**Who needs it, and why**
- Museums, clinics and company lobbies lose staff time to greeting people and showing them the way.
- They want a wheeled humanoid reception and guide robot that answers by voice and touch screen, gestures, and leads visitors indoors.
- Site staff are not technicians. They must be able to change the battery and the drive wheels with hand tools.

**What it must do**
- Wave, point and nod: 22 driven axes in the upper body, with fingers that move separately.
- Hold 0.2 kg (a leaflet or badge) at arm's length.
- Lead at 0.6 m/s, over 6 mm sills and 1:12 ramps.
- Run 6 hours on a charge, at 24 V and 70 W on average.

**Size and mass**
- Height up to 1,800 mm, footprint within 620 x 620 mm, mass up to 60 kg.
- Middle of the screen 950 to 1,250 mm above the floor. The display has a VESA 100 face.

**Contact with people**
- A 40 N handshake, fore and aft, with the upper arm hanging.
- A 100 N press on the middle of the screen, without tipping over.
- A hand laid on the crown with 100 N.
- Emergency stop to ISO 13850. No restart by itself, and no rolling away on a ramp without power.
- Must not drive off a stair edge.

**Looks**
- Glossy, easy to wipe. No seam or screw to be seen on the head.

**Volume and cost**
- 50 a year.
- Making cost below 10,000 euros. Tools for the whole exterior below 25,000 euros.
- The maker is a small robot firm with a general workshop for metal, plastics and electronics. Its regular suppliers cover castings, mouldings, laminates, extrusions, pressings, machined parts, gears, springs, finishing and circuit boards.

The designer's answer:

## What a lobby asks, in newtons

Three contacts size the robot:

- **Handshake.** With the arm hanging straight, the far end of the palm is 216 + 170 + 76 = 462 mm below the shoulder: 40 N x 0.462 m = 18.5 N m.
- **Press on the screen.** I put the screen's middle at 1,090 mm, so 100 N asks 109 N m at the floor.
- **Hand on the head.** With the head nodded 15° forward, 100 N on the crown comes down 119 mm ahead of the neck's axis: 11.9 N m.

The 60 kg limit leaves room for a heavy steel base, which is the cheapest way to stay upright.

## The main choices

| Question | Taken | Alternative, and why it loses |
|---|---|---|
| Drive | Two sprung wheels between four castors | Unsprung wheels: at the foot of a 1:12 ramp they hang 160 x 276 / 436 / 12 = 8.4 mm clear |
| Shoulder pitch | Servo with 26:39 gears | Servo alone: 16 N m stall, below 18.5 |
| Fingers | One servo per finger, in the forearm, pulling a line | Servo in each knuckle: 30 axes in the hands alone, and a 23 mm case in a 20 mm segment |
| Head and hips | Rotational moulding | Formed halves show a seam; injection moulds this large would swallow the tooling money |
| Arm and hand covers | Nylon powder printing | A mould for each of thirteen shapes, for 50 sets a year |

## Upright on six wheels

The base is about 540 x 560 mm. A 10 mm chassis plate carries the castors out into the lobes and tail. The rear stems stand at y = 238, with a short 12 mm trail, so the wheels touch at y = 226 or further back at any swivel.

Hub motors with 140 mm tyres slide 11 mm down and 8 mm up on guide rods. Each of the four springs is pressed 15 mm at 3.6 N/mm, so it gives 54 N. With 53 N of motors, the tyres carry about 269 N and grip with 161 N at a friction of 0.6. A 6 mm sill asks about 130 N x 0.855 = 111 N from the front castors. Ballast of 4 kg adds no grip to sprung tyres, and at most 39 N to these castors: 169 N x 0.855 = 145 N. An anti-roll bar ties the wheels together, so both prop the body sideways.

At 95 rpm the robot does 0.7 m/s. Spring-applied brakes hold 2 x 3 / 0.07 = 86 N without power; a 1:12 ramp asks 45 N at 55 kg.

A 40 x 40 x 2 steel column carries the body. The screen press gives 86.5 N m at its lowest bolt holes: 86,500 / 2,740 mm³ = 32 MPa.

## Twenty-two axes

Neck 2, arms 2 x 5, fingers 10. Arm masses are estimates.

| Axis | Steady need, N m | Worst contact, N m | Drive gives, continuous / peak |
|---|---|---|---|
| Neck yaw | friction only | – | 2 / 6 |
| Neck pitch | 0.4 | 100 x 0.052 = 5.2, nodded forward | 2 / 6 |
| Shoulder pitch | 4.1 arm + 1.1 load = 5.2 | 18.5 | 7.5 / 22 |
| Shoulder roll, at 70° | 4.9 | – | 5.3 / 16 |
| Upper-arm twist | 1.5 | 40 x 0.246 x sin 45° = 7.0, elbow at 90° | 2 / 6 |
| Elbow | 1.5 | 40 x 0.246 = 9.8 | 5.3 / 16 |
| Wrist | 0.2 | – | 0.38 / 1.1 |
| Finger | grip to be tested | – | 0.15 / 0.45 |

The shoulder's shaft runs in two 6804 bearings, so the servo takes none of the arm's bending. Steel sleeves on the beam stop a pin in the gear 5° past each end of the range. Twist and yaw each use two 6804 bearings 14 mm apart.

A stalled finger servo pulls 0.6 / 0.0044 = 136 N on a 400 N line. Torsion springs reopen the knuckles.

## A head without visible screws

The helmet is one shell. Visor and throat openings are cut out of it, and everything inside goes in through the throat. It hangs on two struts under the ears. A key reaches their screws through the struts, and the ear rings cover the ways. The nod axis lies close behind the face, so the chin swings back, clear of the chest.

## Skins and bones for fifty a year

| Pieces | Material | Process, and what it asks |
|---|---|---|
| Chassis, deck, beam, forks, brackets | Mild steel S235 | Laser and bend; flat outlines, few bends |
| Column | Mild steel S235 | Sawn tube, welded plates; sleeves stop bolts crushing it |
| Wheel carriers | Aluminium 6061-T6 | Milled from flat bar |
| Shoulder and swivel housings, spindles, neck posts | Aluminium 6061-T6 | Turned |
| Guide rods, shoulder shafts | Stainless steel 303 | Turned |
| Posts under the deck | Free-cutting steel 11SMnPb30 | Turned |
| Shoulder gears | 16MnCr5 | Hobbed, case-hardened, ground |
| Base cover, skirt, tail cap, chest, back, screen housing | ABS | Vacuum formed; sides must draw off the tool |
| Helmet, hip shell | PA6 | Rotationally moulded; rounded edges, openings routed |
| Arm covers, hands, fingers, small holders | PA12 | Nylon powder printing; bores reamed where pins run |
| Wrist shafts, pulleys | Brass C360 | Turned; shafts hobbed, pulleys broached |
| Visor | Acrylic | Formed and routed |
| Wheel springs | Spring steel | Coiled, with closed ends |
| Anti-roll bar | Steel C45 | Bright bar, bent in one plane |
| Circuit boards | FR4 | Etched and populated |

Hub motors, castors, servos, bearings, battery, display, computer and sensors are bought.

## Stopping, and floor edges

Each contact of the stop button drops its own relay, and the relays are in series. Either one cuts the drives and closes the brakes; a latch prevents restart. The computer stays on.

A laser scanner looks through a slot round the front and sides of the base. A depth camera watches the floor ahead, and a cliff sensor stands beyond each castor. Backward, the controller keeps to 0.2 m/s.

## Cables through moving joints

The loom climbs beside the column. Beyond the pitch servo, one line of 4 mm leads runs from servo to servo down each arm to the elbow: it passes the 12 mm bore of the shoulder shaft and has slack loops under the shoulder ball and above the elbow. Four leads to the head pass the yaw bearing in a loop.

## Building it, and getting back in

1. Castors, suspension and base cover go on the chassis plate; deck and column close it.
2. Skirt and hips are lowered over the column.
3. Shoulder beam, neck, chest, screen and back follow.
4. Arms are built outward, with hands strung on the bench.
5. The helmet is lowered on, and the ears close it.
6. Wheels go in from below; battery and wheel drivers go in through the tail.

What wears therefore comes out first. The battery slides out behind the tail cap and a gate. With the chassis on blocks, two screws free each wheel's clamp. The blocks must become a stand that lifts the robot and keeps it from toppling.

## Check against the brief

| Target | Verdict |
|---|---|
| 22 axes | Met |
| Voice, touch, guiding | To be tested with the software; microphones, loudspeakers, touch display and scanner are in the model |
| 0.2 kg at arm's length | To be tested; shoulder roll has the least to spare |
| 0.6 m/s | Met, 0.7 |
| 6 mm sills | To be tested; 111 N of 161 N grip, at most 145 N with ballast |
| 1:12 ramps | Not shown forward, where a crest takes 136 x 300 / 436 / 12 = 7.8 of the 8 mm upward travel and leaves 0.2 for tyre and castor tolerances; reversing over it asks 8.4, a miss (below) |
| 6 hours at 24 V, 70 W | To be tested; 432 usable Wh / 70 W = 6.2 h |
| Height, footprint | Met: 1,605 mm; about 540 x 560 mm |
| Mass | To be weighed: budget 45 kg, and the pieces add up to nearer 51; 55 with ballast, before the wider base, contact strip and any shoulder brakes |
| Screen height, VESA 100 | Met, 1,090 mm |
| 40 N handshake | Missed with the elbow at 90° and the upper arm twisted 45°: 7.0 N m on a drive that gives 6. The hand must be offered at 30° of twist or less: 40 x 0.246 x sin 30° = 4.9 N m. With the forearm straight ahead the drives hold it briefly; the printed covers that carry the hand are to be tested. A forward pull there, 1,032 mm up, tips the braked robot at about 36 x 1,248 / 1,032 = 44 N, too close for an estimate: the wider base must be worked out for it |
| 100 N on the screen | Missed at the 45 kg budget, where it tips at 92 N; holds from about 49 kg (below) |
| 100 N on the crown | Not shown with the head nodded forward. The drive faces 5.2 of its 6 N m peak, and gives only 2 for long, so a hard stop must take the load. The 33 x 3 mm neck bracket sees 100 x 0.107 = 10.7 N m, or 216 of 235 MPa before the head's weight, and must be thicker. Posts hold, at 11.9 / 0.062 = 192 N on an M5 thread; helmet and its struts to be tested |
| Stop to ISO 13850 | Missed as drawn: the red button needs a yellow background, not black and white; its circuit is to be tested |
| Holding on a ramp without power | Met, 86 N |
| Stair edges | Missed when backing more than 40° off square, or turning on the spot beside an edge (below); else to be tested |
| Plain head | Met: one shell and no screw in sight; visor, ears and sensors show their outlines |
| Glossy, easy to wipe | Missed on the fingers, the loudspeakers' floor under the chest and the rear sensor's recess: bare printed nylon is matt and porous, and must be sealed and painted. The painted skins are to be tested |
| Battery and wheels by site staff | Battery met, with five screws and two plugs; wheels to be tested, as each motor's cable must also be drawn through the deck and plugged in behind the tail cap |
| Cost | Not costed: making against 10,000 euros and exterior tools against 25,000 need suppliers' prices before release; formed and rotationally moulded skins, printed covers and bent sheet serve it |

On the screen press: when the robot leans back until the wheels have drooped 11 mm, the weight's estimated lever is 231 mm and the press stands at 1,105 mm. It then needs 110.5 / 0.231 / 9.81 = 49 kg. At 45 kg it tips at 92 N, so a robot that light would need ballast, which is not provided yet. The budget must rise to 55 kg, with steel ballast low in the base: 55 x 9.81 x 0.231 / 1.105 = 113 N.

Risks I don't accept as they stand:

- A push at the shoulder tips it at about 55 N sideways, or 36 N from behind with the brakes on. The small footprint costs this, so base and castors must spread toward the 620 x 620 mm allowed; the push it then stands and the longer wheel travel for ramps have to be worked out.
- Backing toward an edge more than 40° off square, or turning on the spot beside one, a rear castor may pass it before the robot halts. Each needs a second cliff sensor, on its outer side.
- There is no contact bumper, and only the wheels have brakes; gearing holds the arms. A contact strip round the base must open the stop circuit, and if a test shows that a raised arm drops without power, the shoulders need brakes.

A trade-off I accept: the 12 mm castor trail must be specially ordered.

Open points, not yet in the model that follows:

- Holding up its release: base, castors and wheel travel, ballast, cliff sensors, contact strip, arm test, stand, nod stop, neck bracket, the stop button's yellow background, paint on the bare nylon, suppliers' prices, the handshake's twist limit, and every test that the check above leaves open.

design.py (build123d, millimetres) builds the pieces and their assembly, and ends with product, the parts list, where each made piece names the folder of its shop programs. Its other words: bodies: what moves as one, the first standing still; joins: how the copies of a body hold; joints: a tree, each at 0 in the pose drawn; stops: copies that meet at the end of a range; loops: pins that close a linkage; couples: gears, screws, belts and cables; rolls: how it runs on the floor; springs: their two ends; cables: drawn only; order: each copy with the way it comes from, and how far; show: about six seconds of the product at work; along: threaded on before the wire is fixed; yearly: how many are made in a year; spec: the ratings, loads, sizes and flows of such a product; drives: what moves each axis; tools: tool points with their payload. Part 1 of 5:

FILE: design.py
"""Wheeled humanoid reception and guide robot: 22 driven axes in the upper body and two driven wheels.
Its sizes are given as it faces -y, with its left arm on +x; it stands turned a quarter, facing -x."""

import math
from bisect import bisect
from collections import defaultdict
from functools import cache
from itertools import accumulate

from build123d import *


# ---------------------------------------------------------------- the skin
# Skirt and base: height, then the radius at each bearing from the front round to the back
SKIRT_BEARINGS = (0, 18, 34, 50, 70, 90, 112, 135, 157, 180)
SKIRT_ROWS = ((30, 256, 276, 311, 317, 284, 245, 212, 223, 271, 295),
              (70, 254, 274, 309, 315, 282, 242, 209, 220, 269, 293),
              (120, 244, 261, 293, 298, 266, 227, 197, 209, 257, 280),
              (150, 222, 235, 263, 272, 243, 206, 182, 194, 234, 255),
              (180, 190, 198, 215, 224, 205, 178, 162, 171, 197, 211),
              (210, 160, 165, 175, 181, 172, 158, 149, 153, 165, 171),
              (250, 136, 139, 144, 149, 148, 143, 138, 138, 140, 141),
              (300, 123, 124, 127, 130, 133, 132, 130, 127, 125, 124),
              (360, 115, 116, 118, 121, 125, 126, 124, 120, 117, 116),
              (436, 111, 112, 114, 116, 119, 121, 119, 116, 112, 111))
# Hips, torso, helmet and palm: height, half width, front, back, widest line, fullness (2 is an ellipse); the chest has a fullness of its own, and ends on the screen's back
HIP_ROWS = ((465, 121, -111, 111, 0, 2), (490, 121, -111, 111, 0, 2), (540, 125, -117, 114, 0, 2), (600, 137, -129, 125, -2, 2), (670, 151, -143, 138, -3, 2),
            (740, 158, -151, 143, -4, 2), (790, 151, -144, 134, -5, 2), (830, 138, -128, 120, -5, 2), (880, 121, -106, 99, -5, 2))
TORSO_ROWS = ((840, 130, -235, 108, -5, 2, 3.5), (900, 120, -228, 99, -5, 2.1, 4), (965, 113, -218, 96, -5, 2.2, 4.2), (1050, 118, -203, 96, -5, 2.2, 4), (1130, 138, -184, 96, -5, 2.3, 3),
              (1200, 155, -165, 96, -5, 2.3, 2.2), (1245, 160, -146, 96, -5, 2.3, 2), (1288, 152, -102, 81, -5, 2.3, 2), (1312, 135, -65, 66, -5, 2.3, 2), (1326, 110, -44, 54, -5, 2.3, 2),
              (1334, 76, -31, 40, -5, 2.3, 2), (1337, 36, -19, 20, -5, 2.3, 2))
CHEST_TAPER = 0.09  # the flanks close in toward the screen, and draw off their tool
HEAD_ROWS = ((1330, 8, -124, -112, -118, 2), (1334, 24, -132, -90, -110, 2), (1344, 43, -141, -50, -94, 2.1), (1357, 63, -147, 10, -64, 2.2), (1372, 84, -151, 78, -25, 2.3),
             (1389, 100, -154, 118, -3, 2.3), (1412, 111, -156, 140, 3, 2.3), (1445, 116, -159, 148, 3, 2.3), (1480, 114, -163, 138, -5, 2.3), (1510, 109, -164, 115, -18, 2.25),
             (1540, 97, -157, 80, -36, 2.15), (1565, 80, -144, 39, -52, 2.1), (1585, 59, -131, -8, -69, 2), (1598, 37, -118, -47, -82, 2), (1603.5, 19, -105, -70, -88, 2), (1605, 7, -96, -83, -90, 2))
PALM_ROWS = ((-76, 10, -40, 40, 0, 4), (-60, 12, -39, 38, 0, 3.5), (-35, 15, -33, 31, 0, 2.8), (-14, 18, -25, 24, 0, 2.2), (2, 22, -24, 24, 0, 2))
RING = 20  # points on half a ring
SEAM, BOND = 0.3, 0.1  # gap between neighbouring covers, and a glue line
WALL = 2  # printed covers
CAP_WALL = 2.5  # printed covers that are kicked or leant on

# ---------------------------------------------------------------- base
COVER_Z, TRIM_H, TRIM_T = 35, 15, 1.5
SLOT_LOW, SLOT_HIGH, SLOT_END = 98, 122, 75  # the laser slot, and the y at which it ends
COVER_WALL, COVER_EDGE = 4, 6
PANEL_HALF, PANEL_BACK = 90, -170
SHELF_CUT = ((PANEL_HALF + SEAM, -150), (175, -150), (211, -130), (211, 22), (150, 34), (118, 95), (112, 176))
SHELF_CORNER = 8
SHELF_SCREWS, PANEL_SCREW = ((122, -167), (134, 100)), (62, -180)
SKIRT_WALL, KNEE_Z, HIP_Z, WAIST_Z = 3.5, 428, 478, 865
HIP_TOP = WAIST_Z - 2  # the waist seam takes up the scatter of drum, band and weldment
LOBE_BEARING, LOBE_SEAM, TAIL_SEAM = 66, 191, 205  # the planes that part the caps from the skirt
SKIRT_FRONT, SLOT_SIDE = -243, 185
SEAM_CORNER, NOTCH_CORNER = 10.5, 5.5  # left by the router
LOBE_FEET, LOBE_FOOT, LOBE_GUSSET, FOOT_REACH, FOOT_T = (-10, -100), (24, 8), 26, 12, 4  # along each seam
CAN_D, CAN_PITCH, CAN_L, CAN_HOLE, CAN_BORE = 19, 30, 12, 19.25, 19.35  # ultrasonic pair; its holes as drilled and as printed
SONAR_BODY, CAN_PROUD = (51, 22, 5), 2
SONAR_Z, FRONT_SONAR, LOBE_SONAR, LOBE_SONAR_BEARING = 142, 219, 264, 47
POCKET_W, POCKET_H, POCKET_WALL = 54, 22, 3
HIP_SONAR = (0, -151, 736)
REAR_SONAR = 252
CHASSIS_Z, CHASSIS_T, DECK_Z, DECK_T = 64, 10, 150, 5
CHASSIS_TOP, DECK_TOP = CHASSIS_Z + CHASSIS_T, DECK_Z + DECK_T
WHEEL_D, WHEEL_W, TRACK, WHEEL_Y, AXLE_D, AXLE_FLAT = 140, 44, 370, -50, 16, 7
CHASSIS_OUTLINE = ((105, -246), (170, -245), (206, -222), (220, -200), (215, WHEEL_Y - 76), (158, WHEEL_Y - 76), (158, WHEEL_Y - 24), (123, WHEEL_Y - 24), (123, WHEEL_Y + 24), (158, WHEEL_Y + 24),
                   (158, WHEEL_Y + 76), (185, WHEEL_Y + 76), (110, 222), (84, 252), (25, 281))
CHASSIS_WINDOW = ((68, -100), (68, 150))  # a key reaches the column's bolts through it
DECK_OUTLINE = ((142, -192), (186, -110), (166, 20), (135, 80), (116, 156), (60, 215))
CASTORS = ((170, -198), (48, 238))  # in the lobes, and as far back in the tail as they can swivel, against a press on the screen
CASTOR_D, CASTOR_W, CASTOR_TRAIL = 50, 18, 12  # a short trail keeps the wheel near the rim at any swivel
GUIDE_X, GUIDE_PITCH, GUIDE_D, GUIDE_STOP_D = 140, 80, 10, 13
DROP, BUMP = 11, 8  # wheel travel: the ends of a 1:12 ramp ask about 8
CARRIER_T, CARRIER_L, LUG_W, LUG_BELOW, CARRIER_LEAD = 25, 106, 42, 6, 0.5
CLAMP_W, CLAMP_T, CLAMP_PITCH, AXLE_MOUTH = 22, CHASSIS_T, 29, AXLE_D + 0.2
BUSH_D, BUSH_L, BUSH_SEAT = 16, 16, 15.97
CARRIER_LOW = CHASSIS_TOP + DROP - WHEEL_D / 2  # above the axle
CARRIER_HIGH = CARRIER_LOW + 2 * BUSH_L
SPRING_D, SPRING_WIRE, SPRING_COILS, SPRING_FREE = 18, 1.8, 7, 48  # 54 N each as fitted: the driven wheels carry 55 % of the weight, and push the castors over an 8 mm sill at a creep
SPRING_L = DECK_Z - WHEEL_D / 2 - CARRIER_HIGH
BAR_D, BAR_ARM, BAR_BEND, BAR_END = GUIDE_D, 68, 15, 20  # the anti-roll bar: the wheels rise and fall together, so that both prop the body sideways
BAR_BLOCK, BAR_BLOCK_X, BAR_BLOCK_PITCH, BAR_PLAY = (20, 34, 8), 84, 22, 0.2
ROLLER_Z, ROLLER_SLOT = CARRIER_LOW + BUSH_L, (24, BUSH_D + 0.1, BAR_END + 0.5)  # in each carrier, for a bush that rolls on the bar's end
BAR_RISE = WHEEL_D / 2 + ROLLER_Z - CHASSIS_TOP - BAR_BLOCK[2]
BAR_X, BAR_Y = GUIDE_X - CARRIER_T / 2 - BAR_BEND, WHEEL_Y + math.sqrt(BAR_ARM**2 - BAR_RISE**2)
POST_D, POST_L, POST_THREAD, TOMMY_D = 12, DECK_Z - CHASSIS_TOP, 12, 4
DECK_POSTS = ((110, -135), (103, 150))
BATTERY, BATTERY_Y, BATTERY_PLAY, BATTERY_SOCKET, BATTERY_SOCKET_AT = (180, 270, 46), 32, 0.5, (16, 8.5), (-60, 12)  # its XT60 socket faces the tail
RACK_T, RACK_SIDE, RACK_STOP, RACK_LEG, RACK_LEGS = 1.5, 12, 26, (7.1, 25), ((80, -85), (80, 140))  # the pack slides out backward, just over the cover's shelf
BATTERY_Z = CHASSIS_TOP + RACK_LEG[1]
PAD, PAD_SQUEEZED, PAD_X = (20, 130, 5), 4, 57  # foam at each end of the pack, and two strips over it
GATE_W, GATE_DROP, GATE_REACH, GATE_SCREW = PAD[1] + 4, 28, 27, (20, 188)
GUARD_HALF, GUARD_FROM, GUARD_FOOT = 73, 166, (6, 55)  # keeps fingers in the laser slot off the tyres
TAIL_DOOR, TAIL_SCREWS_AT = (80, 410), (40, 188)  # half width and top: the tail cap uncovers battery, fuses, wheel drivers and controller
TAIL_WALL, TAIL_WINDOW, TAIL_WINDOW_R, TAIL_BAND = 3, (POCKET_W, 26), 5, (47, 124, 196)  # its sensor window, and the half width, foot and top of the frame behind it
SCANNER_Y, SCANNER_D, SCANNER_HOLES = -150, 76, 40
CONTACT_X, CONTACT_Z, CONTACT_BLOCK_Y, CONTACT_D, CONTACT_REACH = 25, 84, 262, 10, 30
CONTACT_BLOCK, CONTACT_SCREW_X, INSERT_L = (70, 14, 17), 10, 8
RECEIVER_D, RECEIVER_L, RING_LUG = 8, 43, (5.3, 9, 0.8, 17)
CLIFFS, CLIFF, CLIFF_HOLES = ((188, -224, 33), (18, 273, 170)), (32, 14, 10), 24  # a floor sensor beyond each castor, the rear ones clear of its swing: x, y, turn
CLIFF_WAYS, CLIFF_WAY = ((148, -229), (77, 238)), 10  # for their leads
DRIVE_PANEL, DRIVE_BOLTS = ((80, 198), (80, 412)), (225, 300)  # upright, on the back of the column
DRIVER, DRIVER_AT, DRIVER_HOLES = (70, 118, 33), (43, 260), 110
POWER_BOARD, POWER_AT = (150, 100), (0, 104)
CONTROLLER, CONTROLLER_AT = (100, 84), (0, 364)
BOARD_T, BOARD_EDGE, BOARD_LIFT = 1.6, 4.5, 8
DECK_WAYS = ((114, 52), (-114, 52), (72, -150), (-72, -150))  # cable holes
WAY_D, GROMMET = 25, (19, 31, 2)  # bore, flange and its thickness

# ---------------------------------------------------------------- frame and torso
SPINE_Y = -5  # column and neck
COLUMN, COLUMN_WALL = 40, 2
SLEEVE_D, SLEEVE_WALL, SLEEVE_HOLE = 10, 1.5, 10.1
FOOT, FOOT_PLATE_T, FOOT_BOLTS = 110, 6, 80
PLATE_T, KNEE_PLATE, KNEE_BOLTS, TOP_PLATE, KNEE_WAY = DECK_T, 132, 110, 78, 40
KNEE_TOP = KNEE_Z + SEAM
BAND_A, BAND_B, BAND_SPIGOT = 121, 111, 8
KNEE_PLAY = 0.5  # the knee plate lies on two faces of the tube, and clears an oversize one on the others
PEG_D, PEG_L, PEG_R, PEG_HOLE = 6, 7, 94, 6.5  # two pegs on the band locate the hips
HIP_WALL, HIP_EDGE, HIP_LOW_HOLE, HIP_TOP_HOLE = 3.5, 6, 124, 190
YOKE_LINE = ((0, 704), (47, 718), (84, 747), (112, 777), (135, 800), (165, 815))  # the seam of the hip yoke: x, height
YOKE_GROOVE = (1.8, 0.5)
TORSO_WALL, PAD_SEAM, COLLAR_SEAM = 3, 146, 1316
SHELL_POSTS, SCREEN_BOLTS = (990, 1180), (1060, 1120)
CREASE, CREASE_X = ((-160, 1200), (-82, 962), (-108, 820)), 105  # the line down each flank (y, z), at that distance from the middle
CREASE_STEP, CREASE_BEVEL, CREASE_FADE, CHEST_EDGE = 4.5, 40, 13, 12  # ahead of it the flank is scooped, and runs out again toward the rounded edge behind the screen
STOP_Z, SWITCH_Z, RELEASE_Z, SOCKET_Z = 1224, 1130, 1085, 1040
STOP_D, SWITCH_D, SOCKET_D = 22, 19, 12
GRILLE, GRILLE_PITCH, GRILLE_D = (4, 7), 8, 5  # under the chest
VENT_Z, VENT_PITCH, VENT_D = (935, 945, 955, 1075, 1085, 1095), 10, 4
RAIL_Z, RAIL_HALF, RAIL_FEET, RAIL_SCREW_X = (880, 1160), 15, (905, 980, 1140), 94  # behind the side seams
TRAY_W, TRAY_LOW, TRAY_HIGH, TRAY_T = 200, 890, 1187, 2
TRAY_Y = SPINE_Y + COLUMN / 2
HOST, HOST_Z, HOST_HOLES = (130, 84, 25), 1124, (120, 60)
UPPER_Z = 938  # leaves 100 under the host for its plugs
CONVERTER, VOICE_UNIT, CONVERTER_AT, CONVERTER_HOLES = (60, 90, 32), (60, 90, 16), (68, 1035), 80
FUSE_BLOCK, FUSE_BLOCK_Z, FUSE_BLOCK_HOLES = (66, 26, 28), 1013, 58
SPEAKER, SPEAKER_AT, SPEAKER_HOLES = (40, 76, 21), (74, -130), 68
BAFFLE_Y, BAFFLE_T, BAFFLE_SEAT, BAFFLE_DUCT, BAFFLE_NOTCH = -88, 2.5, 8, (34, 58), (47, -132)
TRAY_WAYS = ((78, 940), (-78, 940))
WASHERS, CLINCH = {5: (5.3, 15, 1), 6: (6.4, 18, 1.6)}, (4.2, 0.9, 6.3, 1.5)  # under screws that bear on plastic; the tray's nuts: shank and body
SCREEN_W, SCREEN_H, SCREEN_T, SCREEN_R, SCREEN_WALL, SCREEN_DRAFT = 262, 450, 25, 10, 2.5, 3
SCREEN_AT, SCREEN_LEAN = (0, -167, 1090), 9.3
VESA, SCREEN_WAY = 100, 24  # VESA 100 face
BRACKET_T, BRACKET_H, BRACKET_REACH = 2, 124, 60
DEPTH_CAMERA, DEPTH_HOLES = (90, 25, 25), 45  # behind the screen's lower edge, it sees the floor from the base to 1.9 m ahead
MOUNT_T, MOUNT_DROP, MOUNT_BEND, MOUNT_SEAT = 1.5, 178, 62, 32  # it backs the chest at the VESA screws
MOUNT_OUTLINE = ((30, -250), (30, -150), (BRACKET_REACH, -75), (BRACKET_REACH, BRACKET_H / 2))
MOUNT_WINDOW = 70

# ---------------------------------------------------------------- joints
SHEET = 3  # forks and brackets, bent at a radius of one thickness
LARGE = dict(nose=15, tail=50, w=30, h=48, horn=24, side=(-30, 5), across=12)  # bus servos
MEDIUM = dict(nose=12.5, tail=32.5, w=25, h=35, horn=22.5, side=(-24, -4), across=10)
MEDIUM_TAIL = (-27, 7)  # tapped holes beside the horn
HORN_H, HORN_PCD = SHEET, 14  # four M3
HORN_BORE, SPIGOT_L, DRIVE_PIN = 8, 2, (3, 10)  # a horn centres what it drives in its bore; the large ones have two pin holes
LARGE_FACE, MEDIUM_FACE = LARGE["h"] / 2 + HORN_H, MEDIUM["h"] / 2 + HORN_H
MICRO = dict(nose=6, tail=17, w=12, below=16, above=8, ear=2, holes=(-19.25, 8.25), spline=4.2, top=14)
BEARING_6804, BEARING_6802, BEARING_688, BEARING_GRIP = (20, 32, 7), (15, 24, 5), (8, 16, 5), 0.011  # m5 journals, N7 seats
SLIP = 0.03  # off a spigot or a journal that slides home
SHOULDER_X, SHOULDER_Z, UPPER_ARM, FOREARM, ELBOW_POSE = 203, 1248, 216, 170, 29
PITCH_MODULE, PITCH_TEETH, PITCH_FACE, BACKLASH = 1, (26, 39), 12, 0.08
PITCH_CENTRES = PITCH_MODULE * sum(PITCH_TEETH) / 2
BEAM_X, BEAM_T, BEAM_W = 106, 5, 68  # inside of the beam's legs, its sheet and its width
BEAM_TOP = SHOULDER_Z - PITCH_CENTRES - LARGE["w"] / 2
HOUSING_D, HOUSING_L, HOUSING_PCD, HOUSING_SPIGOT, LIP_D = 56, 30, 46, (36, 4), 29
SPACER_L, SHAFT_BORE, FLANGE_D, FLANGE_T, COLLAR_D = 4, 12, 35, 5, 23
GEAR_HUB = (30, 12)
SHAFT_L = 1 + HOUSING_L + SPACER_L + PITCH_FACE + GEAR_HUB[1] + 3  # under its flange
FLANGE_HOLES, KEY, LINER_D = (12.5, 5), (6, 22, 4), 14  # the low key of DIN 6885-3, for a hollow shaft
HOUSING_X = BEAM_X + BEAM_T - HOUSING_SPIGOT[1]
FLANGE_X = HOUSING_X + HOUSING_L + 1 + FLANGE_T
GEAR_X = HOUSING_X - SPACER_L - PITCH_FACE
PITCH_SERVO_X = GEAR_X - LARGE_FACE
PITCH_SPAN, OVERRUN = (-30, 120), 5  # the controller's range, and how far beyond it the hard stops stand
LIMIT_PIN, LIMIT_PIN_FOOT = (6, 30), 10.5  # a spring pin among the gear's idle teeth, just clear of the shaft
LIMIT_SLEEVE, LIMIT_R, LIMIT_EAR = (6.4, 12, 12), 35, 20  # it meets two sleeves on the beam's leg: bore, outside and length
CRADLE_W, FORK_W = 36, 28
FORK_STUB, CHEEK_SCREW = -71, (7, -77)  # the idler side of an arm's fork is a cheek, screwed to a short flange
BALL_R, SLICE, BALL_NECK = 47, 26, 31.5
ARM_TOP_R, ARM_LOW_R, ELBOW_R = 40.5, 36, 41  # the upper arm's cone at the shoulder and elbow centres
ROLL_FORK, TWIST_SEAM, TWIST_PLAY = 99.5, 33, 0.6  # the arm's shell twists as one, in the crease under the shoulder ball
SWIVEL_D, SWIVEL_H, SWIVEL_PCD, SWIVEL_ANGLE, SPINDLE_L = 44, 21, 38, 55, 22.5
ELBOW_FORK = UPPER_ARM - ROLL_FORK - SPINDLE_L - 2 * SHEET
UPPER_PAD, CUFF_END, CUFF_GAP = -63, -70, 10  # the cheeks' screws, and their cuff inside the shell, open on the inner side for the cable
ELBOW_LANES, ELBOW_RIBS = ((19, 76), (19, 56)), (52, 61)
SHOULDER_NOTCH, ELBOW_NOTCH = ((26, -42), (41, -63)), 47  # the shoulder's notch falls outward: x, z
LANE_SEAT, LANE_DEPTH, COUNTERBORE = 4, 10.5, {2.2: 4.6, 2.9: 5.9, 3: 6.2, 4: 8.4}
FORE_TOP_R, FORE_LOW_R = 35, 25
FORE_LANE, WRIST_LANE, WRIST_EAR_T = (14, 23), (18, -162.5), 6
WAY_ANGLES, LIMB_WAY = (22, 45), 12  # holes in the shoulder and elbow balls that pass a servo plug
SPINE_T, SERVO_ROWS, SERVO_PITCH = 4.5, (-66.5, -98.5), 13  # finger servos
PULLEY_R, PULLEY_Z, PULLEY_H, TENDON_D, TENDON_ARM = 5, 11, 5, 0.6, 3.8
GROOVE_R, GROOVE_W, GROOVE_Z, KNOT_HOLE = 4.1, 1.5, 2, (3.7, 1.2)
FAIRLEAD_Z, FAIRLEAD_T, FAIRLEAD_X, CHANNEL_D = -123.5, 3, 16, 1.4
HAND_BOARD, HAND_BOARD_Z, HAND_BOARD_HOLES, HAND_BOARD_LIFT = (30, 47), -20.5, 39, 2.5  # in front of the elbow servo
WRIST_MODULE, WRIST_TEETH, WRIST_FACE, WRIST_BORE = 0.5, (20, 40), 5, 9
WRIST_CENTRES = WRIST_MODULE * sum(WRIST_TEETH) / 2
WRIST_EARS, WRIST_SERVO_TURN, WRIST_SEAT, WRIST_END, WRIST_SCREW = -137, 22, -155, -181, -176
WRIST_LUG, WRIST_LUG_SCREWS, WRIST_LUG_T, WRIST_HUB, WRIST_FLANGE = (-21, -12.5), (-129, -140), 9, 14.5, (22, 2.5)
PRONATION = 8
FINGER_W, FINGER_WAIST, TONGUE_W, FINGER_PLAY = 14, 11, 8.6, 0.3
PIN_D, PIN_SEAT, PIN_RUN = 4, 3.95, 4.1  # ISO 2338 m6 pins; the reamers for the ears that grip them and for the tongues that turn on them
COIL_D, COIL_WIRE, COIL_TURNS, COIL_LEG, COIL_SLOT = 5.7, 0.5, 6, 9, 4  # a torsion spring in each knuckle: 6 N mm straight, 14 N mm shut
COIL_PRELOAD = 60  # degrees, with the finger straight
PHALANX = (26, 20, 19)
KNUCKLES = {"index": (-32, -80, -8), "middle": (-10.5, -89.5, -3), "ring": (10.5, -89, 2), "little": (32, -80, 7)}  # y, z, splay; reamer and pin of the inner two pass the outer two
THUMB_AT, THUMB_LEAN, THUMB_TURN = (-16, -31, -28), (14, 14), 52
CURL = {1: dict(thumb=8, index=8, middle=8, ring=16, little=40), -1: dict(thumb=16, index=16, middle=8, ring=16, little=40)}
FINGER_RANGE = 80
BACK_SPLIT, BACK_LOW, BACK_HIGH, BACK_SCREWS = 5, -73, -14, (17, -58)
PALM_FLOOR, BACK_LIP = -68, 1.5  # the palm is solid from here to the knuckles, where the edge of the hand's back flares

# ---------------------------------------------------------------- neck and head
NECK_R, NECK_PLATE_Z, NECK_PLATE_R, NECK_POST_R, NECK_POST_D = 44.5, 1403, 40, 31, 10  # only the sleeve is seen
NECK_PLATE_TOP = NECK_PLATE_Z + SHEET
NECK_LUG_R, NECK_WAY, YAW_SERVO_TURN = 32, 30, 45
MICROPHONES, MIC_D, MIC_H, MIC_Z = (-80, -60, 60, 80), 6, 2.7, 1327
NOD_Y, NOD_Z = -72, 1473  # close behind the face, so that the chin swings back and clears the chest at any yaw
HELMET_WALL, JAW_EDGE = 3, 5
STRUT_D, STRUT_BORE, STRUT_FOOT = 28, 22, 8
JAW = ((-107, 1315), (-104, 1374))
THROAT, THROAT_Y = (136, 172), -9  # the eye board goes in through it
VISOR_OUTLINE = ((0, 1504), (50, 1505), (89, 1507), (89, 1440), (52, 1413), (0, 1404))
VISOR_CORNER, VISOR_DEPTH, VISOR_T, VISOR_BACK, VISOR_BEVEL, VISOR_LEDGE = 10, 2, 2, -110, 6, 3.8
TAPE_T, TAPE_W, TAPE_INSET, TAPE_HALF = 0.6, 3, 0.5, 78  # foam tape under the visor's long edges lets the helmet swell
BROW_SONAR, BROW_TILT = (0, -135, 1578), 25
EAR_FACE, EAR_TOE, EAR_R, EAR_H, EAR_SKIRT = (128, -43, NOD_Z), 10, 55, 20, 34  # each ring stands on a flat, and its skirt runs down to the helmet
DIFFUSER_D, DIFFUSER_T, EAR_BOARD_D, EAR_SCREW, EAR_LIFT, EAR_WAY = 79, 3, 70, 17, 5, 18
EYE_Y, EYE_BOARD, EYE_BOARD_Z = -105, (130, 140), 1456  # behind the visor
EYE_SCREWS, EYE_X, EYE_Z = ((45, 65), (35, -64)), 44, 7
EYE_R, BROW_R, IRIS_W, BROW_W, BROW_SPAN = 13, 26, 7, 4, 70
LID_Z, LID_W = -20.5, 2.5  # the lower lid is arched like the brow
MASK, MASK_AT, MASK_WALL = (41, 60, 12), 1, 1.5
CAMERA_Z, CAMERA_HOLES, LENS_D = 14, 26, 14

CLEAR = {2: 2.4, 3: 3.4, 4: 4.5, 5: 5.5, 6: 6.6, 8: 9, 2.2: 2.5, 2.9: 3.3}  # clearance holes
PILOT = {2.2: 1.7, 2.9: 2.3}  # for tapping screws in nylon
X, Y, Z = Vector(1, 0, 0), Vector(0, 1, 0), Vector(0, 0, 1)
SIDES = (1, -1)
FAR = 700
ON = (Align.CENTER, Align.CENTER, Align.MIN)


# ================================================================ patterns and plain features
def sin(degrees):
    return math.sin(math.radians(degrees))


def cos(degrees):
    return math.cos(math.radians(degrees))


def both(*points):
    """Each point and its twin on the other side."""
    return [(s * p[0], *p[1:]) for p in points for s in SIDES]


def outline(half):
    return [*half, *((-x, y) for x, y in reversed(half) if x)]


def corners(w, h, at=(0, 0)):
    return [(at[0] + a * w / 2, at[1] + b * h / 2) for a in SIDES for b in SIDES]


def circle(d, start=45, at=(0, 0)):
    return [(at[0] + d / 2 * cos(start + 90 * k), at[1] + d / 2 * sin(start + 90 * k)) for k in range(4)]


def board_holes(size, at=(0, 0)):
    """In the corners, and midway along the sides of a long board."""
    w, h = (v - 2 * BOARD_EDGE for v in size)
    return corners(w, h, at) + (corners(0, h, at)[:2] if w > 100 else [])


def facing(point, z_dir, x_dir=None):
    return Plane(point, x_dir, z_dir).location


def spot(frame, point=(0, 0, 0)):
    return (frame * Pos(point)).position


def heading(frame, way):
    return spot(frame, way) - frame.position


def block(x, y, z):
    """A box between pairs of limits."""
    (x0, x1), (y0, y1), (z0, z1) = (sorted(v) if isinstance(v, tuple) else (-v, v) for v in (x, y, z))
    return Solid.make_box(x1 - x0, y1 - y0, z1 - z0, Plane((x0, y0, z0)))


def rod(d, a, b):
    return Solid.make_cylinder(d / 2, (Vector(b) - Vector(a)).length, Plane(a, z_dir=Vector(b) - Vector(a)))


def ball(r, at=(0, 0, 0)):
    return Solid.make_sphere(r, Plane(at, z_dir=(1, 2, 3)))


def cut(*shapes):
    add(shapes, mode=Mode.SUBTRACT)


def keep(shape):
    add(shape, mode=Mode.INTERSECT)


def bore(d, points, z=(-FAR, FAR)):
    """Holes along z."""
    cut(*(rod(d, (*p, z[0]), (*p, z[1])) for p in points))


def rounded(points, radius):
    with BuildSketch() as sketch:
        Polygon(*points, align=None)
        if radius:
            fillet(sketch.vertices(), radius)
    return sketch.sketch


def prism(points, radius=0, plane=Plane.XY, span=(-FAR, FAR)):
    return Solid.extrude((plane.offset(span[0]) * rounded(points, radius)).face(), plane.z_dir * (span[1] - span[0]))


def turned(profile):
    """A profile of radii and heights, turned about z."""
    with BuildPart() as part:
        revolve(Plane.XZ * rounded(profile, 0), Axis.Z)
    return part.part


def strip(points, t):
    """The section of bent sheet along its middle line."""
    with BuildSketch() as sketch:
        with BuildLine():
            FilletPolyline(*points, radius=1.5 * t)
        trace(line_width=t)
    return sketch.sketch


def mirrored(shape, about=Plane.YZ):
    with BuildPart() as part:
        add(shape.mirror(about))
    return part.part


def teeth(module, count):
    """An involute spur wheel of 20 degrees, with a tooth on +x."""
    pitch = module * count / 2
    base, tip, root = pitch * cos(20), pitch + module, pitch - 1.25 * module
    involute = lambda r: math.degrees(math.tan(a := math.acos(min(base / r, 1))) - a)
    half = lambda r: 90 / count - math.degrees(BACKLASH / 2 / pitch) + involute(pitch) - involute(r)
    radii = [root + (tip - root) * k / 4 for k in range(5)]
    with BuildSketch() as sketch:
        with BuildLine():
            for k in range(count):
                at = lambda r, angle: (r * cos(360 * k / count + angle), r * sin(360 * k / count + angle))
                Spline([at(r, -half(r)) for r in radii])
                Line(at(tip, -half(tip)), at(tip, half(tip)))
                Spline([at(r, half(r)) for r in reversed(radii)])
                Line(at(root, half(root)), at(root, 360 / count - half(root)))
        make_face()
    return sketch.sketch


# ================================================================ lofted skins
def eased(keys, rows, at):
    """The row at `at`, on a curve that passes through the given rows and never overshoots them."""
    k = min(max(bisect(keys, at) - 1, 0), len(keys) - 2)
    rate = lambda i: [(v - u) / (keys[i + 1] - keys[i]) for u, v in zip(rows[i], rows[i + 1])]
    slope = lambda i: rate(0) if i == 0 else rate(i - 1) if i == len(keys) - 1 else [2 * p * q / (p + q) if p * q > 0 else 0 for p, q in zip(rate(i - 1), rate(i))]
    h = keys[k + 1] - keys[k]
    t = (at - keys[k]) / h
    return [(1 + 2 * t) * (1 - t) ** 2 * a + t * (1 - t) ** 2 * h * p + t * t * (3 - 2 * t) * b + t * t * (t - 1) * h * q for a, b, p, q in zip(rows[k], rows[k + 1], slope(k), slope(k + 1))]


def row_at(rows, z, inset=0):
    return (z, *(r - inset for r in eased([r[0] for r in rows], rows, z)[1:]))


def lobed(row):
    """A row of the skirt as a ring of points."""
    keys, radii = [-SKIRT_BEARINGS[1], *SKIRT_BEARINGS, 360 - SKIRT_BEARINGS[-2]], [[r] for r in (row[2], *row[1:], row[-2])]
    rough = [eased(keys, radii, 180 - abs(180 - b))[0] for b in range(0, 360, 3)]
    soft = [sum((4 - abs(d)) * rough[(k + d) % 120] for d in range(-3, 4)) / 16 for k in range(120)]
    return [(soft[k] * sin(3 * k), -soft[k] * cos(3 * k), row[0]) for k in range(0, 120, 60 // RING)]


def oval(row):
    """A row of hips, torso, helmet or palm as a ring of points."""
    z, half, front, back, mid, fullness, *chest = row
    points = []
    for s, c in ((sin(180 * k / RING), cos(180 * k / RING)) for k in range(2 * RING)):
        n, taper = (chest[0], CHEST_TAPER) if chest and c > 0 else (fullness, 0)
        across, along = (v * (abs(s) ** n + abs(c) ** n) ** (-1 / n) for v in (s, abs(c)))
        points.append((half * across * (1 - taper * along), mid + ((front if c > 0 else back) - mid) * along, z))
    return points


COVER_ROWS = (*(row_at(SKIRT_ROWS, z) for z in (30, 55, 80)),
              *(row_at(SKIRT_ROWS, SLOT_LOW - COVER_EDGE * (1 - sin(a)), COVER_EDGE * (1 - cos(a))) for a in (0, 22, 45, 68, 90)))
SKINS = {"skirt": (lobed, SKIRT_ROWS, 26), "cover": (lobed, COVER_ROWS, 26), "hips": (oval, HIP_ROWS, 16), "torso": (oval, TORSO_ROWS, 34), "head": (oval, HEAD_ROWS, 30), "palm": (oval, PALM_ROWS, 7),
         "face": (oval, [row_at(HEAD_ROWS, z) for z in range(1385, 1530, 12)], 12)}


@cache
def rings(name, wall):
    """Level rings of points, evenly spaced along a skin, or along the surface one wall inside it."""
    ring, rows, count = SKINS[name]
    keys = [0, *accumulate(math.hypot(b[0] - a[0], max(abs(v - u) for u, v in zip(a[1:], b[1:]))) for a, b in zip(rows, rows[1:]))]
    fine, moved = [ring(eased(keys, rows, keys[-1] * k / (4 * count))) for k in range(4 * count + 1)], []
    if not wall:
        return fine[::4]
    for k, level in enumerate(fine):
        below, above = fine[max(k - 1, 0)], fine[min(k + 1, len(fine) - 1)]
        moved.append([])
        for j, p in enumerate(level):
            a, b = ([v - u for u, v in zip(*two)] for two in ((level[j - 1], level[(j + 1) % len(level)]), (below[j], above[j])))
            normal = (a[1] * b[2] - a[2] * b[1], a[2] * b[0] - a[0] * b[2], a[0] * b[1] - a[1] * b[0])
            moved[-1].append([u - wall * v / math.hypot(*normal) for u, v in zip(p, normal)])

    def crossing(line, z):
        k = min(max(bisect([p[2] for p in line], z) - 1, 0), len(line) - 2)
        t = min(max((z - line[k][2]) / (line[k + 1][2] - line[k][2]), 0), 1)
        return (*(u + (v - u) * t for u, v in zip(line[k][:2], line[k + 1][:2])), z)

    heights = [fine[0][0][2], *(sum(p[2] for p in level) / len(level) for level in moved[4::4])]
    if name == "cover":
        heights[-1] = SLOT_LOW - wall
    return [[crossing(line, z) for line in zip(*moved)] for z in heights]


@cache
def skin(name, wall=0):
    """The solid inside a skin, or inside the surface one wall further in."""
    start = RING + 3
    return Solid.make_loft([Wire([Edge.make_spline(r[start:] + r[:start], periodic=True, parameters=list(range(len(r) + 1)))]) for r in rings(name, wall)])


@cache
def hollow(name, wall, outside=0):
    """A skin as a cup of that wall, open below."""
    faces = [skin(name, w).faces().sort_by(Axis.Z) for w in (outside, wall)]
    flats = [f.filter_by(lambda face: len(face.edges()) == 1) for f in faces]
    sides = [face for f in faces for face in f if len(face.edges()) > 1]
    rim = Face(flats[0][0].outer_wire(), [flats[1][0].outer_wire()])
    return Solid(Shell([*sides, flats[0][-1], flats[1][-1], rim])).fix()


def within(name, *shapes):
    """Bosses and ribs, cut off in the middle of a printed wall."""
    return [shape & skin(name, WALL / 2) for shape in shapes]


# ================================================================ base
def bearing_frame(bearing, distance=0, z=0):
    """A frame at that bearing from the front: x along the seam toward the back, -y outward."""
    return Rot(0, 0, bearing) * Pos(0, -distance, z)


LOBE = bearing_frame(LOBE_BEARING, LOBE_SEAM)
CAP_SCREWS = both(*(tuple(spot(LOBE, (t, FOOT_REACH, 0)))[:2] for t in LOBE_FEET))
GUIDES = corners(2 * GUIDE_X, GUIDE_PITCH, (0, WHEEL_Y))
STANDOFFS = both(*SHELF_SCREWS, PANEL_SCREW)
BAR_BLOCK_SCREWS = [(0, s * BAR_BLOCK_PITCH / 2) for s in SIDES]
BAR_SCREWS = corners(2 * BAR_BLOCK_X, BAR_BLOCK_PITCH, (0, BAR_Y))
COLUMN_BOLTS = corners(FOOT_BOLTS, FOOT_BOLTS, (0, SPINE_Y))
DRIVE_UNITS = corners(2 * DRIVER_AT[0], DRIVER_HOLES, (0, DRIVER_AT[1])) + board_holes(CONTROLLER, CONTROLLER_AT)
CONTACT_SCREWS = both((CONTACT_SCREW_X, CONTACT_BLOCK_Y - CONTACT_BLOCK[1] / 2))
CLIFF_SEATS = [Pos(s * x, y, CHASSIS_Z) * Rot(0, 0, s * turn) for x, y, turn in CLIFFS for s in SIDES]
CLIFF_EARS = both((CLIFF_HOLES / 2, 0))
CHASSIS_TAPPED = {3: [tuple(spot(seat, ear))[:2] for seat in CLIFF_SEATS for ear in CLIFF_EARS], 4: STANDOFFS + BAR_SCREWS}
DECK_TAPPED = {3: board_holes(POWER_BOARD, POWER_AT), 4: CAP_SCREWS + both(TAIL_SCREWS_AT)}
NOTCH = (POCKET_W / 2 + WALL + BOND, -FRONT_SONAR + POCKET_WALL + BOND)  # in the skirt, for the front sensor
SKIRT_CUT = [tuple(spot(LOBE, (t, 0, 0)))[:2] for t in (-215, 98)] + [(SLOT_SIDE, SLOT_END), (SLOT_SIDE + 30, SLOT_END + 14)]


def make_chassis_plate():  # thick enough to carry the castors out in the lobes
    with BuildPart() as plate:
        extrude(rounded(outline(CHASSIS_OUTLINE), 5), amount=CHASSIS_T, dir=Z)
        bore(CLEAR[8], both(*CASTORS))
        bore(CLEAR[6], GUIDES + both(*DECK_POSTS))
        bore(CLEAR[3], corners(SCANNER_HOLES, SCANNER_HOLES, (0, SCANNER_Y)) + CONTACT_SCREWS)
        bore(CLEAR[4], both(*RACK_LEGS))
        bore(CLIFF_WAY, both(*CLIFF_WAYS))
        for d, points in CHASSIS_TAPPED.items():
            bore(d, points)
        cut(prism(outline(CHASSIS_WINDOW), 10))
    return plate.part


def make_deck():
    with BuildPart() as deck:
        extrude(rounded(outline(DECK_OUTLINE), 20), amount=DECK_T, dir=Z)
        bore(CLEAR[6], GUIDES + both(*DECK_POSTS) + COLUMN_BOLTS)
        bore(CLEAR[4], both(GATE_SCREW))
        bore(WAY_D, DECK_WAYS)
        for d, points in DECK_TAPPED.items():
            bore(d, points)
    return deck.part


POST_PROFILE = ((POST_D / 2 - 0.5, POST_L), (POST_D / 2, POST_L - 0.5), (POST_D / 2, 0.5), (POST_D / 2 - 0.5, 0))
GUIDE_STOP = CARRIER_HIGH + WHEEL_D / 2 + BUMP - CHASSIS_TOP
GUIDE_FIT = (GUIDE_D - 0.04) / 2
GUIDE_PROFILE = ((GUIDE_STOP_D / 2 - 0.5, POST_L), (GUIDE_STOP_D / 2, POST_L - 0.5), (GUIDE_STOP_D / 2, GUIDE_STOP), (GUIDE_FIT, GUIDE_STOP), (GUIDE_FIT, 0.5), (GUIDE_FIT - 0.5, 0))
POST_DRILL = POST_THREAD + 5


def tapped_ends(profile, length, d, pitch):
    with BuildPart() as post:
        add(turned([(0, length), *profile, (0, 0)]))
        for z in ((0, POST_THREAD, POST_DRILL), (length, length - POST_THREAD, length - POST_DRILL)):
            bore(d, [(0, 0)], z[:2])
            bore(d - pitch, [(0, 0)], z[::2])
    return post.part


def make_post():  # under the deck, and between column and torso shells; a tommy bar turns or holds it
    with BuildPart() as post:
        add(tapped_ends(POST_PROFILE, POST_L, 6, 1))
        cut(rod(TOMMY_D, (-POST_D, 0, POST_L / 2), (POST_D, 0, POST_L / 2)))
    return post.part


def make_guide_rod():  # its shoulder ends the wheel's upward travel
    return tapped_ends(GUIDE_PROFILE, POST_L, 6, 1)


CARRIER_OUTLINE = outline(((LUG_W / 2, -LUG_BELOW), (LUG_W / 2, CARRIER_LOW), (CARRIER_L / 2, CARRIER_LOW), (CARRIER_L / 2, CARRIER_HIGH)))
CLAMP_SCREWS = [(0, s * CLAMP_PITCH / 2) for s in SIDES]


def led_in(d, z0, z1, lead):
    """A hole along z, with a chamfer at each mouth."""
    return turned([(0, z0), (d / 2 + lead, z0), (d / 2, z0 + lead), (d / 2, z1 - lead), (d / 2 + lead, z1), (0, z1)])


def roller_slot():
    with BuildSketch(Plane((CARRIER_T / 2, 0, ROLLER_Z), Y, X)) as slot:
        SlotOverall(*ROLLER_SLOT[:2])
    return slot.sketch


def make_wheel_carrier():  # the axle lies along x, and drops out of its seat when the clamp is off; +x is inboard
    with BuildPart() as carrier:
        extrude(Plane.YZ * rounded(CARRIER_OUTLINE, 0), amount=CARRIER_T / 2, both=True)
        cut(rod(AXLE_D, -X * CARRIER_T, X * CARRIER_T), block(FAR, AXLE_MOUTH / 2, (-FAR, 0)))
        extrude(roller_slot(), amount=-ROLLER_SLOT[2], mode=Mode.SUBTRACT)
        cut(*(Pos(0, s * GUIDE_PITCH / 2) * led_in(BUSH_SEAT, CARRIER_LOW, CARRIER_HIGH, CARRIER_LEAD) for s in SIDES))
        bore(6, CLAMP_SCREWS, (-LUG_BELOW, POST_THREAD - LUG_BELOW))
        bore(5, CLAMP_SCREWS, (-LUG_BELOW, POST_DRILL - LUG_BELOW))
    return carrier.part


def make_axle_clamp():  # lies in the axle's flat and presses the axle into the carrier, so that it can neither turn nor slide
    with BuildPart() as clamp:
        with BuildSketch():
            RectangleRounded(CLAMP_W, LUG_W + 2, 3)
        extrude(amount=CLAMP_T)
        bore(CLEAR[6], CLAMP_SCREWS)
    return clamp.part


def tube(bore_d, d, length):
    with BuildPart() as part:
        Cylinder(d / 2, length, align=ON)
        Cylinder(bore_d / 2, length, align=ON, mode=Mode.SUBTRACT)
    return part.part


def make_wheel_spring():
    return tube(SPRING_D - 2 * SPRING_WIRE, SPRING_D, SPRING_L)


BAR_PATH = outline(((BAR_X + BAR_BEND + BAR_END, BAR_ARM), (BAR_X, BAR_ARM), (BAR_X, 0)))


def make_antiroll_bar():  # 60 N for each mm that one wheel rises more than the other
    with BuildPart() as bar:
        with BuildLine():
            FilletPolyline(*BAR_PATH, radius=BAR_BEND)
        with BuildSketch(Plane(BAR_PATH[0], z_dir=X)):
            Circle(BAR_D / 2)
        sweep()
    return bar.part


def make_bar_block():  # two halves make a bearing for the anti-roll bar
    with BuildPart() as half:
        with BuildSketch():
            RectangleRounded(*BAR_BLOCK[:2], 3)
        extrude(amount=BAR_BLOCK[2])
        cut(rod(BAR_D + BAR_PLAY, -X * FAR, X * FAR))
        bore(CLEAR[4], BAR_BLOCK_SCREWS)
    return half.part


PACK_END = BATTERY[1] / 2 + PAD_SQUEEZED


def make_battery_rack():  # a channel that guides the pack, with a stop in front; its floor's top is z = 0
    side, low, front = BATTERY[0] / 2 + BATTERY_PLAY + RACK_T / 2, -RACK_T / 2, BATTERY_Y - PACK_END - RACK_T / 2
    with BuildPart() as rack:
        extrude(Plane.XZ.offset(-BATTERY_Y) * strip([(-side, RACK_SIDE), (-side, low), (side, low), (side, RACK_SIDE)], RACK_T), amount=BATTERY[1] / 2 - 3, both=True)
        extrude(Plane.YZ * strip([(front, RACK_STOP), (front, low), (BATTERY_Y, low)], RACK_T), amount=GATE_W / 2, both=True)
        bore(RACK_LEG[0], both(*RACK_LEGS))
        bore(WAY_D, COLUMN_BOLTS)
    return rack.part


def make_battery_gate():  # screwed under the deck, it shuts the pack in
    y = BATTERY_Y + PACK_END
    with BuildPart() as gate:
        extrude(Plane.YZ * strip([(y + SHEET / 2, -GATE_DROP), (y + SHEET / 2, -SHEET / 2), (y + GATE_REACH, -SHEET / 2)], SHEET), amount=GATE_W / 2, both=True)
        bore(4, both(GATE_SCREW))
        bore(CLEAR[5], both(TAIL_SCREWS_AT))
    return gate.part


def make_drive_panel():  # lies flat; its y is the robot's height
    with BuildPart() as panel:
        add(prism(outline(DRIVE_PANEL), 5, span=(0, TRAY_T)))
        bore(CLEAR[6], [(0, z) for z in DRIVE_BOLTS])
        bore(CLINCH[0], DRIVE_UNITS)
    return panel.part

def make_contact_block():  # insulates the docking contacts, and holds the dock's receiver between them
    (w, d, h), waist, z = CONTACT_BLOCK, CONTACT_SCREW_X + 6, CONTACT_Z - CHASSIS_TOP
    with BuildPart() as holder:
        add(prism(outline(((waist, -d), (waist, -INSERT_L), (w / 2, -INSERT_L), (w / 2, 0))), 2, span=(0, h)))
        cut(*(rod(6, (x, 0, z), (x, -d, z)) for x in (CONTACT_X, -CONTACT_X)), rod(RECEIVER_D + 2 * BOND, (0, 0, z), (0, -d, z)))
        bore(PILOT[2.9], both((CONTACT_SCREW_X, -d / 2)), (0, 11))
    return holder.part


CONTACT_THREAD, CONTACT_SLOT = INSERT_L + 8, 1.5  # the stud stands out for a ring lug and a nut
CONTACT_PROFILE = ((2, -CONTACT_THREAD), (2.5, 0.5 - CONTACT_THREAD), (2.5, -1.6), (1.9, -1.6), (1.9, 0), (CONTACT_D / 2, 0), (CONTACT_D / 2, CONTACT_REACH + 1), (CONTACT_D / 2 - 1, CONTACT_REACH + 2))


def make_dock_contact():
    with BuildPart() as contact:
        add(turned([(0, -CONTACT_THREAD), *CONTACT_PROFILE, (0, CONTACT_REACH + 2)]))
        cut(block(CONTACT_D, CONTACT_SLOT / 2, (CONTACT_REACH + 2 - CONTACT_SLOT, FAR)))
    return contact.part


def make_trim():
    """A self-adhesive strip, laid round the rim."""
    with BuildPart() as trim:
        add(hollow("cover", -BOND, -BOND - TRIM_T))
        keep(block(FAR, FAR, (COVER_Z, COVER_Z + TRIM_H)))
    return trim.part


SHELF_OUTLINE = outline(((SHELF_CUT[0][0], -300), *SHELF_CUT))


def make_base_cover():
    with BuildPart() as cover:
        add(hollow("cover", COVER_WALL))
        keep(block(FAR, FAR, (COVER_Z, FAR)))
        cut(prism(SHELF_OUTLINE, SHELF_CORNER))
        bore(CLEAR[4], both(*SHELF_SCREWS))
        cut(*(rod(CONTACT_D + 2, (x, CONTACT_BLOCK_Y, CONTACT_Z), (x, FAR, CONTACT_Z)) for x in (CONTACT_X, 0, -CONTACT_X)))
    return cover.part


def make_wheel_guard():  # stands on the edge of the shelf, its origin beside the wheel's middle
    inner, high = SHELF_CUT[2][0], SLOT_HIGH - SLOT_LOW - 1
    with BuildPart() as guard:
        add(prism([(x, s * (GUARD_HALF + CAP_WALL)) for x, s in ((0, -1), (inner + CAP_WALL, -1), (inner + CAP_WALL, 1), (0, 1))], 4 + CAP_WALL, span=(0, high)))
        add(block((inner, inner + CAP_WALL + GUARD_FOOT[0]), GUARD_FOOT[1], (0, CAP_WALL)))
        cut(prism([(x, s * GUARD_HALF) for x, s in ((0, -1), (inner, -1), (inner, 1), (0, 1))], 4), block((-FAR, GUARD_FROM), FAR, FAR))
    return guard.part


def make_front_panel():
    with BuildPart() as panel:
        add(hollow("cover", CAP_WALL))
        keep(block(PANEL_HALF - 2 * SEAM, (-FAR, PANEL_BACK), (COVER_Z, FAR)))
        add([rod(12, (*p, SLOT_LOW - COVER_WALL), (*p, SLOT_LOW - 1)) for p in both(PANEL_SCREW)])
        bore(SCANNER_D + 4, [(0, SCANNER_Y)])
        bore(CLEAR[4], both(PANEL_SCREW))
    return panel.part


def tail_door(gap=0):
    half, top = (v - gap for v in TAIL_DOOR)
    return prism(outline(((half, 0), (half, top))), SEAM_CORNER - gap, Plane.XZ, (-FAR, 0))


def make_skirt():  # vacuum formed here
    with BuildPart() as skirt:
        add(hollow("skirt", SKIRT_WALL))
        keep(block(FAR, (SKIRT_FRONT, TAIL_SEAM), (SLOT_LOW + SEAM, KNEE_TOP - BOND)))
        keep(prism(outline((*SKIRT_CUT, (SKIRT_CUT[-1][0], FAR))), SEAM_CORNER))
        cut(prism(outline(((NOTCH[0], -FAR), NOTCH)), NOTCH_CORNER), tail_door())
    return skirt.part


def pocket_wall(frame):
    return within("skirt", frame * block(POCKET_W / 2 + WALL, (-60, POCKET_WALL), (-POCKET_H / 2 - WALL, 40)))


def sonar_pocket(frame):
    """The upright recess of a sensor pair in the sloping skirt, with the bores for its cans."""
    return [frame * block(POCKET_W / 2, (-60, 0), (-POCKET_H / 2, 40)), *(frame * rod(CAN_BORE, (x, -1, 0), (x, CAN_L, 0)) for x in (CAN_PITCH / 2, -CAN_PITCH / 2))]


FRONT_POCKET = bearing_frame(0, FRONT_SONAR, SONAR_Z)
LOBE_POCKET = bearing_frame(LOBE_SONAR_BEARING, LOBE_SONAR, SONAR_Z)
REAR_POCKET = bearing_frame(180, REAR_SONAR, SONAR_Z)


def make_sensor_bezel():
    with BuildPart() as bezel:
        add(prism(outline(((NOTCH[0] - SEAM, SKIRT_FRONT), (NOTCH[0] - SEAM, NOTCH[1] - BOND))), NOTCH_CORNER - BOND, span=(SLOT_HIGH, DECK_TOP + 20)))
        keep(skin("skirt"))
        cut(*sonar_pocket(FRONT_POCKET))
    return bezel.part


@cache
def make_lobe_cap_left():
    """The part of the skirt beyond a seam, with two gusseted feet that stand on the deck out to its edge."""
    with BuildPart() as part:
        add(hollow("skirt", CAP_WALL))
        keep(LOBE * block(300, (-200, -2 * SEAM), (SLOT_HIGH, 300)))
        for t in LOBE_FEET:
            width = (t - LOBE_FOOT[0] / 2, t + LOBE_FOOT[0] / 2)
            add(within("skirt", LOBE * (block(width, (-9, -3), (DECK_TOP, 300)) + block((t - 4, t + 4), (-LOBE_GUSSET, -3), (DECK_TOP, 300)))))
            add(LOBE * block(width, (-9, FOOT_REACH + 6), (DECK_TOP, DECK_TOP + LOBE_FOOT[1])))
            cut(LOBE * rod(CLEAR[4], (t, FOOT_REACH, 0), (t, FOOT_REACH, FAR)))
        add(pocket_wall(LOBE_POCKET))
        cut(*sonar_pocket(LOBE_POCKET))
    return part.part


def make_lobe_cap_right():
    return mirrored(make_lobe_cap_left())


DOOR_SEAT, DOOR_WELL = facing((0, TRAY_Y + TRAY_T + POST_L, DRIVE_BOLTS[1]), Y, X), WASHERS[6][1] + 1


def tail_window():
    low = SONAR_Z - POCKET_H / 2
    return rounded(outline(((TAIL_WINDOW[0] / 2, low), (TAIL_WINDOW[0] / 2, low + TAIL_WINDOW[1]))), TAIL_WINDOW_R)


def make_tail_cap():  # the service door, vacuum formed like the skirt
    gap = 2 * SEAM
    with BuildPart() as cap:
        add(hollow("skirt", TAIL_WALL))
        keep((block(FAR, (TAIL_SEAM + gap, FAR), FAR) + tail_door(gap)) & block(FAR, FAR, (SLOT_LOW + SEAM, FAR)))
        extrude(Plane.XZ * tail_window(), amount=FAR, dir=Y, mode=Mode.SUBTRACT)
        cut(DOOR_SEAT * rod(DOOR_WELL, (0, 0, 0), Z * POST_L))
        bore(COUNTERBORE[4], both(TAIL_SCREWS_AT))
    return cap.part


def make_tail_frame():  # bonded into the door: the rear sensor's recess, and two feet that are screwed to the deck
    (half, *heights), screws_at, inside = TAIL_BAND, both(TAIL_SCREWS_AT), TAIL_WALL + BOND
    feet = [rod(13, (x, y, DECK_TOP), (x, y, 300)) + block((x - WALL, x + WALL), (y, y + 24), (DECK_TOP, 300)) for x, y in screws_at]
    with BuildPart() as frame:
        add(block(half, (TAIL_SCREWS_AT[1] + 2, FAR), tuple(heights)))
        cut(skin("skirt", inside + WALL))
        add([*feet, REAR_POCKET * block(POCKET_W / 2 + WALL, (-60, POCKET_WALL), (-POCKET_H / 2 - WALL, 40))])
        keep(skin("skirt", inside))
        bore(CLEAR[4], screws_at)
        bore(COUNTERBORE[4], screws_at, (DECK_TOP + FOOT_T, FAR))
        cut(*sonar_pocket(REAR_POCKET), REAR_POCKET * block(SONAR_BODY[0] / 2 + 0.5, (CAN_L - CAN_PROUD, 60), SONAR_BODY[1] / 2 + 0.5))
    return frame.part


def make_tail_boss():  # bonded into the door, and screwed to a post on the column
    with BuildPart() as boss:
        add(DOOR_SEAT * turned([(CLEAR[6] / 2, 0), (DOOR_WELL / 2 + WALL, 0), (DOOR_WELL, POST_L / 2), (DOOR_WELL / 2, POST_L / 2), (DOOR_WELL / 2, FOOT_T), (CLEAR[6] / 2, FOOT_T)]))
        keep(skin("skirt", TAIL_WALL + BOND))
    return boss.part


# ================================================================ column, hips and torso
COLUMN_LOW, COLUMN_HIGH = DECK_TOP + FOOT_PLATE_T, BEAM_TOP - BEAM_T - PLATE_T
KNEE_SCREWS = corners(KNEE_BOLTS, KNEE_BOLTS, (0, SPINE_Y))
HIP_PEGS = [tuple(PEG_R * v / math.hypot(*p) for v in p) for p in KNEE_SCREWS[::3]]
NECK_POSTS = circle(2 * NECK_POST_R, 0)
COLUMN_HOLES = ((Y, DRIVE_BOLTS + SHELL_POSTS), (X, SCREEN_BOLTS))


def make_column():
    with BuildPart() as column:
        with BuildSketch(Plane.XY.offset(COLUMN_LOW)):
            RectangleRounded(COLUMN, COLUMN, 2 * COLUMN_WALL)
            RectangleRounded(COLUMN - 2 * COLUMN_WALL, COLUMN - 2 * COLUMN_WALL, COLUMN_WALL, mode=Mode.SUBTRACT)
        extrude(amount=COLUMN_HIGH - COLUMN_LOW)
        cut(*(rod(SLEEVE_HOLE, Z * z - way * COLUMN, Z * z + way * COLUMN) for way, heights in COLUMN_HOLES for z in heights))
    return column.part


def make_column_sleeve():  # keeps a bolt from crushing the tube
    return tube(SLEEVE_D - 2 * SLEEVE_WALL, SLEEVE_D, COLUMN)


def square_plate(size, t):
    with BuildPart() as plate:
        with BuildSketch():
            RectangleRounded(size, size, 10)
            Circle(12, mode=Mode.SUBTRACT)  # vents the tube
        extrude(amount=t)
    return plate.part


def make_foot_plate():
    with BuildPart() as plate:
        add(square_plate(FOOT, FOOT_PLATE_T))
        bore(6, corners(FOOT_BOLTS, FOOT_BOLTS))
    return plate.part


def make_knee_plate():
    with BuildPart() as plate:
        add(square_plate(KNEE_PLATE, PLATE_T))
        half = (COLUMN + KNEE_PLAY) / 2
        cut(Pos(KNEE_PLAY / 2, KNEE_PLAY / 2) * prism(outline(((half, -half), (half, half))), 2 * COLUMN_WALL))
        bore(WAY_D, circle(2 * KNEE_WAY, 0))
        bore(5, corners(KNEE_BOLTS, KNEE_BOLTS))
    return plate.part


def make_top_plate():
    with BuildPart() as plate:
        add(square_plate(TOP_PLATE, PLATE_T))
        bore(CLEAR[5], NECK_POSTS)
    return plate.part


def make_knee_band():
    spigot = SKIRT_WALL + 0.2
    with BuildPart() as band:
        for outside, inside, z in ((0, CAP_WALL, (KNEE_TOP, HIP_Z)), (spigot, spigot + WALL, (KNEE_TOP - BAND_SPIGOT, KNEE_TOP)), (1, spigot + WALL, (KNEE_TOP, KNEE_TOP + 3))):
            with BuildSketch(Plane.XY.offset(z[0])):
                Ellipse(BAND_A - outside, BAND_B - outside)
                Ellipse(BAND_A - inside, BAND_B - inside, mode=Mode.SUBTRACT)
            extrude(amount=z[1] - z[0])
        with BuildSketch(Plane.XY.offset(KNEE_TOP)):  # pillars and their webs
            for x, y in KNEE_SCREWS:
                with Locations(Location((x, y), math.degrees(math.atan2(y, x)))):
                    Circle(5.5)
                    Rectangle(60, WALL, align=(Align.MIN, Align.CENTER))
            with Locations(*HIP_PEGS):
                Circle(PEG_D / 2 + 1)
            Ellipse(BAND_A - 1, BAND_B - 1, mode=Mode.INTERSECT)
        extrude(amount=HIP_Z - KNEE_TOP)
        add([Pos(*p, HIP_Z) * turned([(0, 0), (PEG_D / 2, 0), (PEG_D / 2, PEG_L - 2), (PEG_D / 2 - 1.5, PEG_L), (0, PEG_L)]) for p in HIP_PEGS])
        bore(CLEAR[5], KNEE_SCREWS)
    return band.part


@cache
def yoke_groove():
    """The seam line that dips in front of the hips and behind them."""
    points = [*((-x, z) for x, z in reversed(YOKE_LINE[1:])), *YOKE_LINE]
    with BuildPart() as line:
        with BuildSketch(Plane.XZ):
            with BuildLine():
                Spline(points)
            trace(line_width=YOKE_GROOVE[0])
        extrude(amount=200, both=True)
    return line.part - skin("hips", YOKE_GROOVE[1])


def hip_drum(wall):
    """The outside of the hips, or the room one wall inside it."""
    with BuildPart() as drum:
        add(skin("hips", wall))
        keep(block(FAR, FAR, (HIP_Z + wall, HIP_TOP - wall)))
        fillet([edge for face in drum.faces().filter_by(GeomType.PLANE) for edge in face.edges()], HIP_EDGE - wall)
    return drum.part
